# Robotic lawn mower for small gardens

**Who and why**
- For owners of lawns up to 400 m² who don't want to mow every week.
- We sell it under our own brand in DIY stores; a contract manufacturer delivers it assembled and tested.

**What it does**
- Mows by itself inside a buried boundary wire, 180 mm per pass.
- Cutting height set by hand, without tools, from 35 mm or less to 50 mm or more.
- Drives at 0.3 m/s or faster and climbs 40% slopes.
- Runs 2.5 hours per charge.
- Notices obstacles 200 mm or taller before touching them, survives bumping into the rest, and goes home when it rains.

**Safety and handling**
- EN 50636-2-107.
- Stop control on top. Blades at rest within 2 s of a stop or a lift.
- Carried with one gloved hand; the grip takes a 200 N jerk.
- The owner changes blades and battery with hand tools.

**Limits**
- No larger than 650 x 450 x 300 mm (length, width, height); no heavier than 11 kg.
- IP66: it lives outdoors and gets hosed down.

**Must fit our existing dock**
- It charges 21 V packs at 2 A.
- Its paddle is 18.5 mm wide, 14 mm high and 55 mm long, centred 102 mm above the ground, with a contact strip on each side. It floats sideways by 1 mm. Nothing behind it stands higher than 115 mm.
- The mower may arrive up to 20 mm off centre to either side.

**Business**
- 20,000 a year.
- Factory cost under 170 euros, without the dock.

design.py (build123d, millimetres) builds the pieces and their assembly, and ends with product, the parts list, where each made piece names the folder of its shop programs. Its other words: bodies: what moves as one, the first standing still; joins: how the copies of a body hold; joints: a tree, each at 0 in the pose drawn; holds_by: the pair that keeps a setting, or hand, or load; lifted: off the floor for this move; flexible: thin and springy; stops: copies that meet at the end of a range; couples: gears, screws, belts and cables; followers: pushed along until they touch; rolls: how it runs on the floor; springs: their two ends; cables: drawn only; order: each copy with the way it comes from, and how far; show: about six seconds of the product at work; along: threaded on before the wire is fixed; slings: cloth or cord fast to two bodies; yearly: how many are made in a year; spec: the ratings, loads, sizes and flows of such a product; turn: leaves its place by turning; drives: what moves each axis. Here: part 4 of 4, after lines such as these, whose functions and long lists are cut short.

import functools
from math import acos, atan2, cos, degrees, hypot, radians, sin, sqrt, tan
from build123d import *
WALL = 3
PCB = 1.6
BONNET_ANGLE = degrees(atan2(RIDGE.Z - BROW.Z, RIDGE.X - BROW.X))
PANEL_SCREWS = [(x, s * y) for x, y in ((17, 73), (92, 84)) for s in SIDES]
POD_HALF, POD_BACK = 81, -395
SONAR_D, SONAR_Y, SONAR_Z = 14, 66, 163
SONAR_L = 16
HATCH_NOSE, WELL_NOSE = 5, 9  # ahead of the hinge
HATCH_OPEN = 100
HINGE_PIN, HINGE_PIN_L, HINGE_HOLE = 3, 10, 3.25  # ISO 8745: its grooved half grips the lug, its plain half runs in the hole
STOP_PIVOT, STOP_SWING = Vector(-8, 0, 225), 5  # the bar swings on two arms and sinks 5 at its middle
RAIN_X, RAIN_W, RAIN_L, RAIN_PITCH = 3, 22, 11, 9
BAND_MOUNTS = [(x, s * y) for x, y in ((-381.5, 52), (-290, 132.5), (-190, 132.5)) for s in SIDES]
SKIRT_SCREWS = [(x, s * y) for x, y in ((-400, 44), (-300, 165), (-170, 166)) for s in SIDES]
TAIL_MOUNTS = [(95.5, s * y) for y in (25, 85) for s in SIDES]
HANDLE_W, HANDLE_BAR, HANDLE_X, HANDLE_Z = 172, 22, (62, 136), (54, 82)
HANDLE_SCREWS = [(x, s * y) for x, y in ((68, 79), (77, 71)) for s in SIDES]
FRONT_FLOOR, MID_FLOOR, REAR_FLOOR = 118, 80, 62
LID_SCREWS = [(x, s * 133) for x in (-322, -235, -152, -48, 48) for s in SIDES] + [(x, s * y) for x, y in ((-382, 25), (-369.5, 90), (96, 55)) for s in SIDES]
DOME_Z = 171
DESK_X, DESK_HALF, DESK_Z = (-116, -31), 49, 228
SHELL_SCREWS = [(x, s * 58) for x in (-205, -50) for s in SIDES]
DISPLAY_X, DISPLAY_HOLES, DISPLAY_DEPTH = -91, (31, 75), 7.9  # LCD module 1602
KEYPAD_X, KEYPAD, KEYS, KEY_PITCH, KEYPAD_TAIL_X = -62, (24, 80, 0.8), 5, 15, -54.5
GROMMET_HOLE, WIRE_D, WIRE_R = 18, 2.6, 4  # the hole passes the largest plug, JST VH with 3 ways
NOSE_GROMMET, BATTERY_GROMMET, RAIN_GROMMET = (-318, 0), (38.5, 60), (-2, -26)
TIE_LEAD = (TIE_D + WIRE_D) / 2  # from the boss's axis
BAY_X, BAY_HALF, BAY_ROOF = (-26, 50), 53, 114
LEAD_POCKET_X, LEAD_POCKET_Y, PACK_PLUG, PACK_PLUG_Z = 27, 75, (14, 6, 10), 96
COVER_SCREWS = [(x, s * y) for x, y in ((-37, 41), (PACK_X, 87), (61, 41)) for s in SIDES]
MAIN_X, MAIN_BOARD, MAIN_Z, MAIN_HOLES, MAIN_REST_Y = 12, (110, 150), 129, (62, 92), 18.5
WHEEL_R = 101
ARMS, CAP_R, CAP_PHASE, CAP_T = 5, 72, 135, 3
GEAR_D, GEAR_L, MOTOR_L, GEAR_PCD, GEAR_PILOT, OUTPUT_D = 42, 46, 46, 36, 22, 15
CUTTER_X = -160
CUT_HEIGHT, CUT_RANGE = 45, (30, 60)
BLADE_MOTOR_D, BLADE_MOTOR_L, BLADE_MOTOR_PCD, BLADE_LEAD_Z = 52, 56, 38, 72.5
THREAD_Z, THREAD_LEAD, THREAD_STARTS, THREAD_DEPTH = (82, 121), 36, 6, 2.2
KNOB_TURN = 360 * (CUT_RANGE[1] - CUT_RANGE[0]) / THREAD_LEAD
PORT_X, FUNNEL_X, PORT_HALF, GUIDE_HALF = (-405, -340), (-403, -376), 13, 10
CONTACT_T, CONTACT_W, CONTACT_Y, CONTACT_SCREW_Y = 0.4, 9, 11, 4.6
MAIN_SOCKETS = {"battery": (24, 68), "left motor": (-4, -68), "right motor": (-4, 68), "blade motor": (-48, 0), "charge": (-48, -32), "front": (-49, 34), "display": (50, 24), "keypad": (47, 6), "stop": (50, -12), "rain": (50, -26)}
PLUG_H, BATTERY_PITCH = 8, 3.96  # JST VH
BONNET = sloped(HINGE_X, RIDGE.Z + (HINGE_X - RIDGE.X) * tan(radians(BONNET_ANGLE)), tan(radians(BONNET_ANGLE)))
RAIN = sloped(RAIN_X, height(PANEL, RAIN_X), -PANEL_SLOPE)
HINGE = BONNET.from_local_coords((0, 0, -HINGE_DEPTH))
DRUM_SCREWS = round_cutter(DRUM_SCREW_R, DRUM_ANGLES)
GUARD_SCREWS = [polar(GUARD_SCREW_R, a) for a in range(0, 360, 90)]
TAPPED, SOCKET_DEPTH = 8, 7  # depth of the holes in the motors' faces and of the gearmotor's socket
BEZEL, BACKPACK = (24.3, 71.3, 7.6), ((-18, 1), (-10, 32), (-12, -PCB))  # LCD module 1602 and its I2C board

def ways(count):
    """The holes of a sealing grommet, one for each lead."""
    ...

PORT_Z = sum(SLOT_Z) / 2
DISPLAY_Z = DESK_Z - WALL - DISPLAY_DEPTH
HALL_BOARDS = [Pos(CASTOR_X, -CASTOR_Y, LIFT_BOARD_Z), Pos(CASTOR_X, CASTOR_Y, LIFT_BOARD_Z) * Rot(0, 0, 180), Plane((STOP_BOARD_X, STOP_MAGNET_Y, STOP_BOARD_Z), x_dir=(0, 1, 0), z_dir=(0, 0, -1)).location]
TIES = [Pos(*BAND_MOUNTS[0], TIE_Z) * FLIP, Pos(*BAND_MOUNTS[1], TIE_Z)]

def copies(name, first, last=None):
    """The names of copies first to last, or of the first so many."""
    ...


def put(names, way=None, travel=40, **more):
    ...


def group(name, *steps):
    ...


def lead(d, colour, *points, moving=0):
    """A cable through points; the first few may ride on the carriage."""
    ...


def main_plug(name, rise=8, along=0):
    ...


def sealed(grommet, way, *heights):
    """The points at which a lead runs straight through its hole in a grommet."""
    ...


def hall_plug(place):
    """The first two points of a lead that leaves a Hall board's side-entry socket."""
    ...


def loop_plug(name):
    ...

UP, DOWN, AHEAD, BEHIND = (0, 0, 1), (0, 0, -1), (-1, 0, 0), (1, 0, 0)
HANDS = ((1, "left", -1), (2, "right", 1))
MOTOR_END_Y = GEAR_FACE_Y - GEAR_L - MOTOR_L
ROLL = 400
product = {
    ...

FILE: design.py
    # Rails: 21 V from the pack through a 10 A fuse and a power switch (the white lead is its thermistor); 5 V 1 A from a step-down converter;
    # 3.3 V 0.5 A from a regulator. All three are on the main board. The power key or the dock closes the switch, and the controller holds it.
    # Charging: 2 A from the contacts through a 3 A fuse, a diode, a switch and a shunt. The controller reads the dock's voltage, the current
    # and the thermistor, and closes the switch only between 0 and 45 C and until the pack is full.
    # The converter hangs between that diode and the switch, so the dock starts the controller even when the pack's protection has opened.
    # Each gearmotor (1.3 A, 2.4 A peak) and the blade motor (3.5 A, 5.8 A peak) has its own three-phase bridge on the main board, whose three
    # currents and fault line the controller reads, and one eight-core lead for phases and Hall sensors, which are its encoder.
    # Stop bar: two Hall switches on one board, four-core lead. They see 19 mT at rest, which means RUN, and under 6 mT from 55% of the stroke on.
    # A pressed bar, a lost or reversed magnet or an open core clears a latch, which in hardware shorts the wheels' windings and switches the
    # blade motor from its bridge to a 2.2 ohm brake resistor, until the controller, which reads both channels, sets it again at a key's press.
    # Lift sensors see 16 mT on the ground and 2 mT with the castor dropped. The buzzer sounds through the vent membrane.
    # Lift sensors and ultrasonic heads (3.3 V) plug into the loop board, which carries both loop coils; its ten-core lead runs round the drum.
    # Collisions are told by the inertial unit and the wheels' currents.
    # Display (5 V, I2C), keypad and rain electrodes each have a lead to the controller's pins; 100 nF and 10k guard the electrodes' pin against sparks.
    # The lid's leads lie in loops that let it stand beside the tub, and those of the shell's sensors let the shell be lifted.
    "cables": [
        *[lead(WIRE_D, colour, *[(BATTERY_GROMMET[0] - 1 + 4 * k, y, z) for y, z in ((52, PACK_PLUG_Z), (52, 80), (60, 71), (68, 80))], *sealed(BATTERY_GROMMET, ways(3)[i], BAY_ROOF - 6, BAY_ROOF + WALL + 2),
               *[(37 + 4 * k, y, z) for y, z in ((73, 125), (88, 131), (90, 150), (79, 158))], *main_plug("battery", along=k * BATTERY_PITCH)) for colour, i, k in (("black", 2, -1), ("white", 0, 0), ("red", 1, 1))],
        *[lead(5, "black", (SOCKET_DEPTH - GEAR_D / 2, s * (MOTOR_END_Y + 10), WHEEL_R), (-34, s * (MOTOR_END_Y + 12), WHEEL_R + 2), (-52, s * 82, 122), (-44, s * 84, 148), (-14, s * 74, 160), *main_plug(f"{hand} motor", 6)) for i, hand, s in HANDS],
        lead(5, "black", *[(CUTTER_X + r, y, CUT_HEIGHT + BLADE_LEAD_Z + z) for r, y, z in ((BLADE_MOTOR_D / 2, 0, 0), (39, 0, 0), (56, -4, 10))], (-94, -26, 150), (-80, -40, 170), (-58, -28, 175), (-41, -7, 163), *main_plug("blade motor", 6), moving=3),
        *[lead(WIRE_D, colour, (PORT_X[1] + CONTACT_T, s * CONTACT_SCREW_Y, PORT_Z - 3.6), (-324, s * 3, PORT_Z - 2), *sealed(NOSE_GROMMET, ways(4)[i], FRONT_FLOOR - 5, FRONT_FLOOR + 8), (-300, 1.5 * s - 10, 136), (-225, 1.5 * s - 50, 130), (-160, 1.5 * s - 62, 128), (-70, 1.5 * s - 44, 146), (-44, 1.5 * s - 34, 155), *main_plug("charge")) for i, s, colour in ((1, -1, "red"), (2, 1, "black"))],
        *[lead(WIRE_D, "grey", *[(x, s * y, z) for x, y, z in ((POD_BACK + SONAR_L, SONAR_Y, SONAR_Z), (-371, 70, SONAR_Z + 1), (-365, 84, 172), (-340, 92, 178), (-312, 104, 180), (-306, 126, 171), (-330, 136, 161), (-361, 123, 157), (-381, 94, 155), (-392, 76, 145), (-384, 61, 139))],
               (TIES[i - 1] * Pos(0, TIE_LEAD)).position, *[(x, s * y, z) for x, y, z in ((-378, 63, 119), (-373, 66, 114), (-362, 65, 108), (-346, 44, 105), (-331, 18, 103))], *sealed(NOSE_GROMMET, ways(4)[3 * i - 3], FRONT_FLOOR - 5, FRONT_FLOOR + 8), (-328, s * 14, 146), (-350, s * 22, 156), *loop_plug(f"{hand} sonar")) for i, hand, s in HANDS],
        *[lead(3.2, "grey", *hall_plug(HALL_BOARDS[i - 1]), (-314, s * 60, 161), (-334, s * 40, 159), *loop_plug(f"{hand} lift")) for i, hand, s in HANDS],
        lead(4.5, "grey", *loop_plug("main")[::-1], (-332, 4, 156), (-290, 24, 142), (-225, 52, 130), (-160, 62, 128), (-70, 42, 146), (-48, 34, 157), *main_plug("front")),
        lead(4, "grey", *[(DISPLAY_X - 8, 26, DISPLAY_Z + BACKPACK[2][0] - z) for z in (0, 12)], (-86, 38, 178), (-56, 44, 167), (-30, 12, 160), (-22, -34, 160), (-4, -88, 162), (24, -100, 161), (46, -76, 160), (38, -14, 159), (50, 20, 158), *main_plug("display")),
        lead(0.6, "grey", *[(x, MAIN_SOCKETS["keypad"][1] * min(i, 5) / 5, z) for i, (x, z) in enumerate(((KEYPAD_TAIL_X, DESK_Z), (KEYPAD_TAIL_X, DESK_Z - 14), (-62, 198), (-44, 184), (-30, 166), (4, 159), (50, 166), (58, 160), (46, 155), (0, 155), (-8, 151), (4, 147), (62, 150), (78, 143), (74, 132.4), (MAIN_X + MAIN_SOCKETS["keypad"][0] + 3, MAIN_Z + PCB + 1)))]),
        lead(3.2, "grey", *hall_plug(HALL_BOARDS[2]), (24, 50, 163), (-2, 92, 163), (20, 108, 159), (64, 99, 159), (72, 46, 162), (71, 2, 162), *main_plug("stop")),
        *[lead(WIRE_D, "white", *[RAIN.from_local_coords((0, s * RAIN_PITCH / 2, z)) for z in (-11.6, -20)], *[(x, s * 3 + y, z) for x, y, z in ((12, 0, 205), (42, 0, 205), (68, 0, 202), (72, 0, 187), (50, 0, 179), (14, -3, 187), (2, -17, 191))], *sealed(RAIN_GROMMET, ways(2)[i - 1], DOME_Z + 8, DOME_Z - 6),
               *[(x + 1.5 * s, y + 1.5 * s, z) for x, y, z in ((4, -44, 154), (8, -92, 150), (36, -108, 150), (66, -92, 154), (70, -52, 158), (64, -33, 157))], *main_plug("rain")) for i, hand, s in HANDS],
    ],
    "order": [
        put("Tub-1"),
        put("Bellows-1", UP, 100), put("Guide drum-1", UP, 80), put(copies("Drum screw", len(DRUM_SCREWS)), UP, 80),
        group("cutter", put("Motor cup-1"), put("Blade shaft seal-1", UP, 120), put(["Blade motor-1", "Blade motor shaft-1"], UP, 130), put(copies("Sealing washer", 4), DOWN), put(copies("Blade motor screw", 4), DOWN),
              put("Height sleeve-1", UP, 45, lead=THREAD_LEAD, at=[CUTTER_X, 0, 0])),
        put("@cutter", UP, 120),
        *[step for i, hand, s in HANDS for step in (
            group(f"{hand} drive", put(f"Motor flange-{i}"), put([f"Bearing outer ring-{i}", f"Bearing inner ring-{i}"], (0, s, 0)), put([f"Gearmotor-{i}", f"Gearmotor output-{i}"], (0, -s, 0), 70),
                  put(copies("Sealing ring", 4 * i - 3, 4 * i), (0, s, 0)), put(copies("Gearmotor screw", 4 * i - 3, 4 * i), (0, s, 0)), put(f"Wheel shaft seal-{i}", (0, s, 0))),
            put(f"Flange seal-{i}", (0, s, 0)), put(f"@{hand} drive", (0, s, 0), 110), put(copies("Flange screw", 4 * i - 3, 4 * i), (0, s, 0), 70),
            group(f"{hand} castor", put(f"Castor stem-{i}"), put(f"Castor fork-{i}", DOWN), put(f"Lift magnet-{i}", UP),
                  group(f"{hand} mount", put(f"Castor mount-{i}"), put(f"Castor bush-{2 * i - 1}", DOWN), put(f"Castor bush-{2 * i}", UP)), put(f"@{hand} mount", UP, 60), put(f"Stem clip-{i}", AHEAD)),
            put(f"@{hand} castor", DOWN, 60), put(copies("Castor screw", 3 * i - 2, 3 * i), DOWN, 130),
            put(f"Castor wheel-{i}", DOWN, 70), put(f"Castor axle-{i}", (0, -1, 0), 50), put(f"Axle clip-{i}", AHEAD))],
        group("port", put("Charging port-1"), put(copies("Charging contact", 2), BEHIND), put(copies("Contact screw", 2), BEHIND)),
        put("@port", DOWN), put(copies("Port screw", 2), DOWN),
        put(["Nose grommet-1", "Battery grommet-1"], UP, 80),  # the plugs pass the bare holes first, then each grommet is opened round its leads and pushed home
        put(copies("Cable tie", 2), in_place="tied"),  # with the sonars' leads drawn short under the floor, so that all their slack lies on the lid
        put(["Main board-1", "Loop board-1", *copies("Hall board", 2)], UP), put([*copies("Main board screw", 4), *copies("Loop board screw", 2), *copies("Hall board screw", 4)], UP),
        group("lid", put("Lid-1"), put(["Display-1", "Hall board-3", "Rim seal-1"], DOWN, 90), put(["Detent-1", "Detent ball-1"], DOWN, 60), put([*copies("Display screw", 4), *copies("Hall board screw", 5, 6)], DOWN, 90),
              put(["Window-1", "Keypad-1", "Vent-1", "Rain grommet-1", *copies("Catch magnet", 2)], UP, 80)),
        put("@lid", UP, 80), put(copies("Lid screw", len(LID_SCREWS)), UP, 110),
        put("Knob seal-1", UP, 60), put("Height knob-1", UP, 60), put("Knob screw-1", UP, 60),
        put("Bumper band-1", path=[[-7, 0, 0], [0, 0, -140]]), put(copies("Band screw", len(BAND_MOUNTS)), DOWN, 130),
        put("Comb skirt-1", DOWN, 110), put(copies("Skirt screw", len(SKIRT_SCREWS)), DOWN, 100),
        *[put(f"Outrigger screw-{i}", (0, s, 0), 50) for i, hand, s in HANDS],
        put("Tail cover-1", BEHIND, 60), put(copies("Tail screw", len(TAIL_MOUNTS)), DOWN, 60),
        put("Handle-1", DOWN), put(copies("Handle screw", len(HANDLE_SCREWS)), DOWN),
        put("Disc guard-1", DOWN, 60), put(copies("Guard screw", len(GUARD_SCREWS)), DOWN, 70),
        put("Disc hub-1", DOWN), put("Hub washer-1", DOWN), put("Hub screw-1", DOWN),
        group("disc", put("Blade disc-1"), put(copies("Blade insert", 3), DOWN)), put("@disc", DOWN), put(copies("Disc screw", 3), DOWN),
        put(copies("Stop spring", 2), UP), group("stop", put("Stop bar-1"), put("Stop magnet-1", DOWN)), put("@stop", UP, 70),
        *[put(f"Stop pin-{i}", (0, s, 0), 30) for i, hand, s in HANDS],
        group("shell", put("Shell-1"), *[put(f"Side strip-{i}", (-1, 0, 0.3)) for i, hand, s in HANDS],
              group("pod", put("Sonar pod-1"), put(copies("Ultrasonic head", 2), AHEAD)), put("@pod", tuple(-BONNET.x_dir), 50), put(copies("Pod screw", 2), tuple(-BONNET.z_dir), 70),
              group("rain", put("Rain holder-1"), put(copies("Rain electrode", 2), tuple(RAIN.z_dir))), put("@rain", tuple(RAIN.z_dir)),
              put("Rear panel-1", UP), put(copies("Panel screw", len(PANEL_SCREWS)), DOWN, 140)),
        put("@shell", UP, 170), put(copies("Shell screw", len(SHELL_SCREWS)), UP, 80),
        group("hatch", put("Hatch-1"), put(copies("Hatch magnet", 2), tuple(-BONNET.z_dir))), put("@hatch", UP, 60, turn={"at": list(HINGE), "axis": [0, -1, 0], "angle": 90 - round(BONNET_ANGLE)}),
        *[put(f"Hinge pin-{i}", path=[[0, -s * (HINGE_PIN_L + 1.5), 0], list(BONNET.x_dir * -(HATCH_NOSE + WELL_NOSE) / 2), list(BONNET.z_dir * 30)]) for i, hand, s in HANDS],  # pressed from between the lugs, where the open hatch leaves 80 for the tool
        *[step for i, hand, s in HANDS for step in (
            group(f"{hand} wheel", put(f"Wheel core-{i}"), put(f"Tread-{i}", (0, -s, 0), 60), put(f"Hubcap-{i}", (0, s, 0)), put(copies("Hubcap screw", ARMS * (i - 1) + 1, ARMS * i), (0, -s, 0), 60),
                  put(f"Wheel back-{i}", (0, -s, 0)), put(copies("Wheel back screw", ARMS * (i - 1) + 1, ARMS * i), (0, -s, 0))),
            put(f"@{hand} wheel", (0, s, 0), 70), put(f"Wheel screw-{i}", (0, s, 0)))],
        group("battery", put("Battery-1"), put(copies("Battery pad", 2), UP)), put("@battery", DOWN, 70), put("Battery strap-1", DOWN), put(copies("Strap screw", 2), DOWN),
        group("cover", put("Battery cover-1"), put("Battery gasket-1", UP)), put("@cover", DOWN), put(copies("Cover screw", len(COVER_SCREWS)), DOWN),
        put(copies("Blade", 3), DOWN), put(copies("Blade screw", 3), DOWN),
    ],
    "show": [
        {"move": {"hatch": HATCH_OPEN}, "seconds": 0.8},
        {"move": {"knob": -KNOB_TURN / 3}, "seconds": 0.8},
        {"move": {"hatch": 0}, "seconds": 0.7},
        {"move": {"roll": ROLL, "disc": -2160}, "seconds": 1.6, "steady": True},
        {"move": {"roll": 2 * ROLL, "disc": -4320, "left castor.turn": 20, "right castor.turn": 20}, "seconds": 1.6, "steady": True},
        {"move": {"stop": STOP_SWING}, "seconds": 0.3},
        {"move": {"stop": 0}, "seconds": 0.3},
    ],
    "spec": {"size": [566, 402, 259], "grams": 9800, "volts": 21, "ip": 66, "run_hours": 2.5,
             "loads": [{"on": "Handle-1", "newtons": 200, "way": BEHIND, "at": [HANDLE_X[1] - HANDLE_BAR, 0, sum(HANDLE_Z) / 2]}]},  # carried by its handle, with a jerk of twice its weight
}
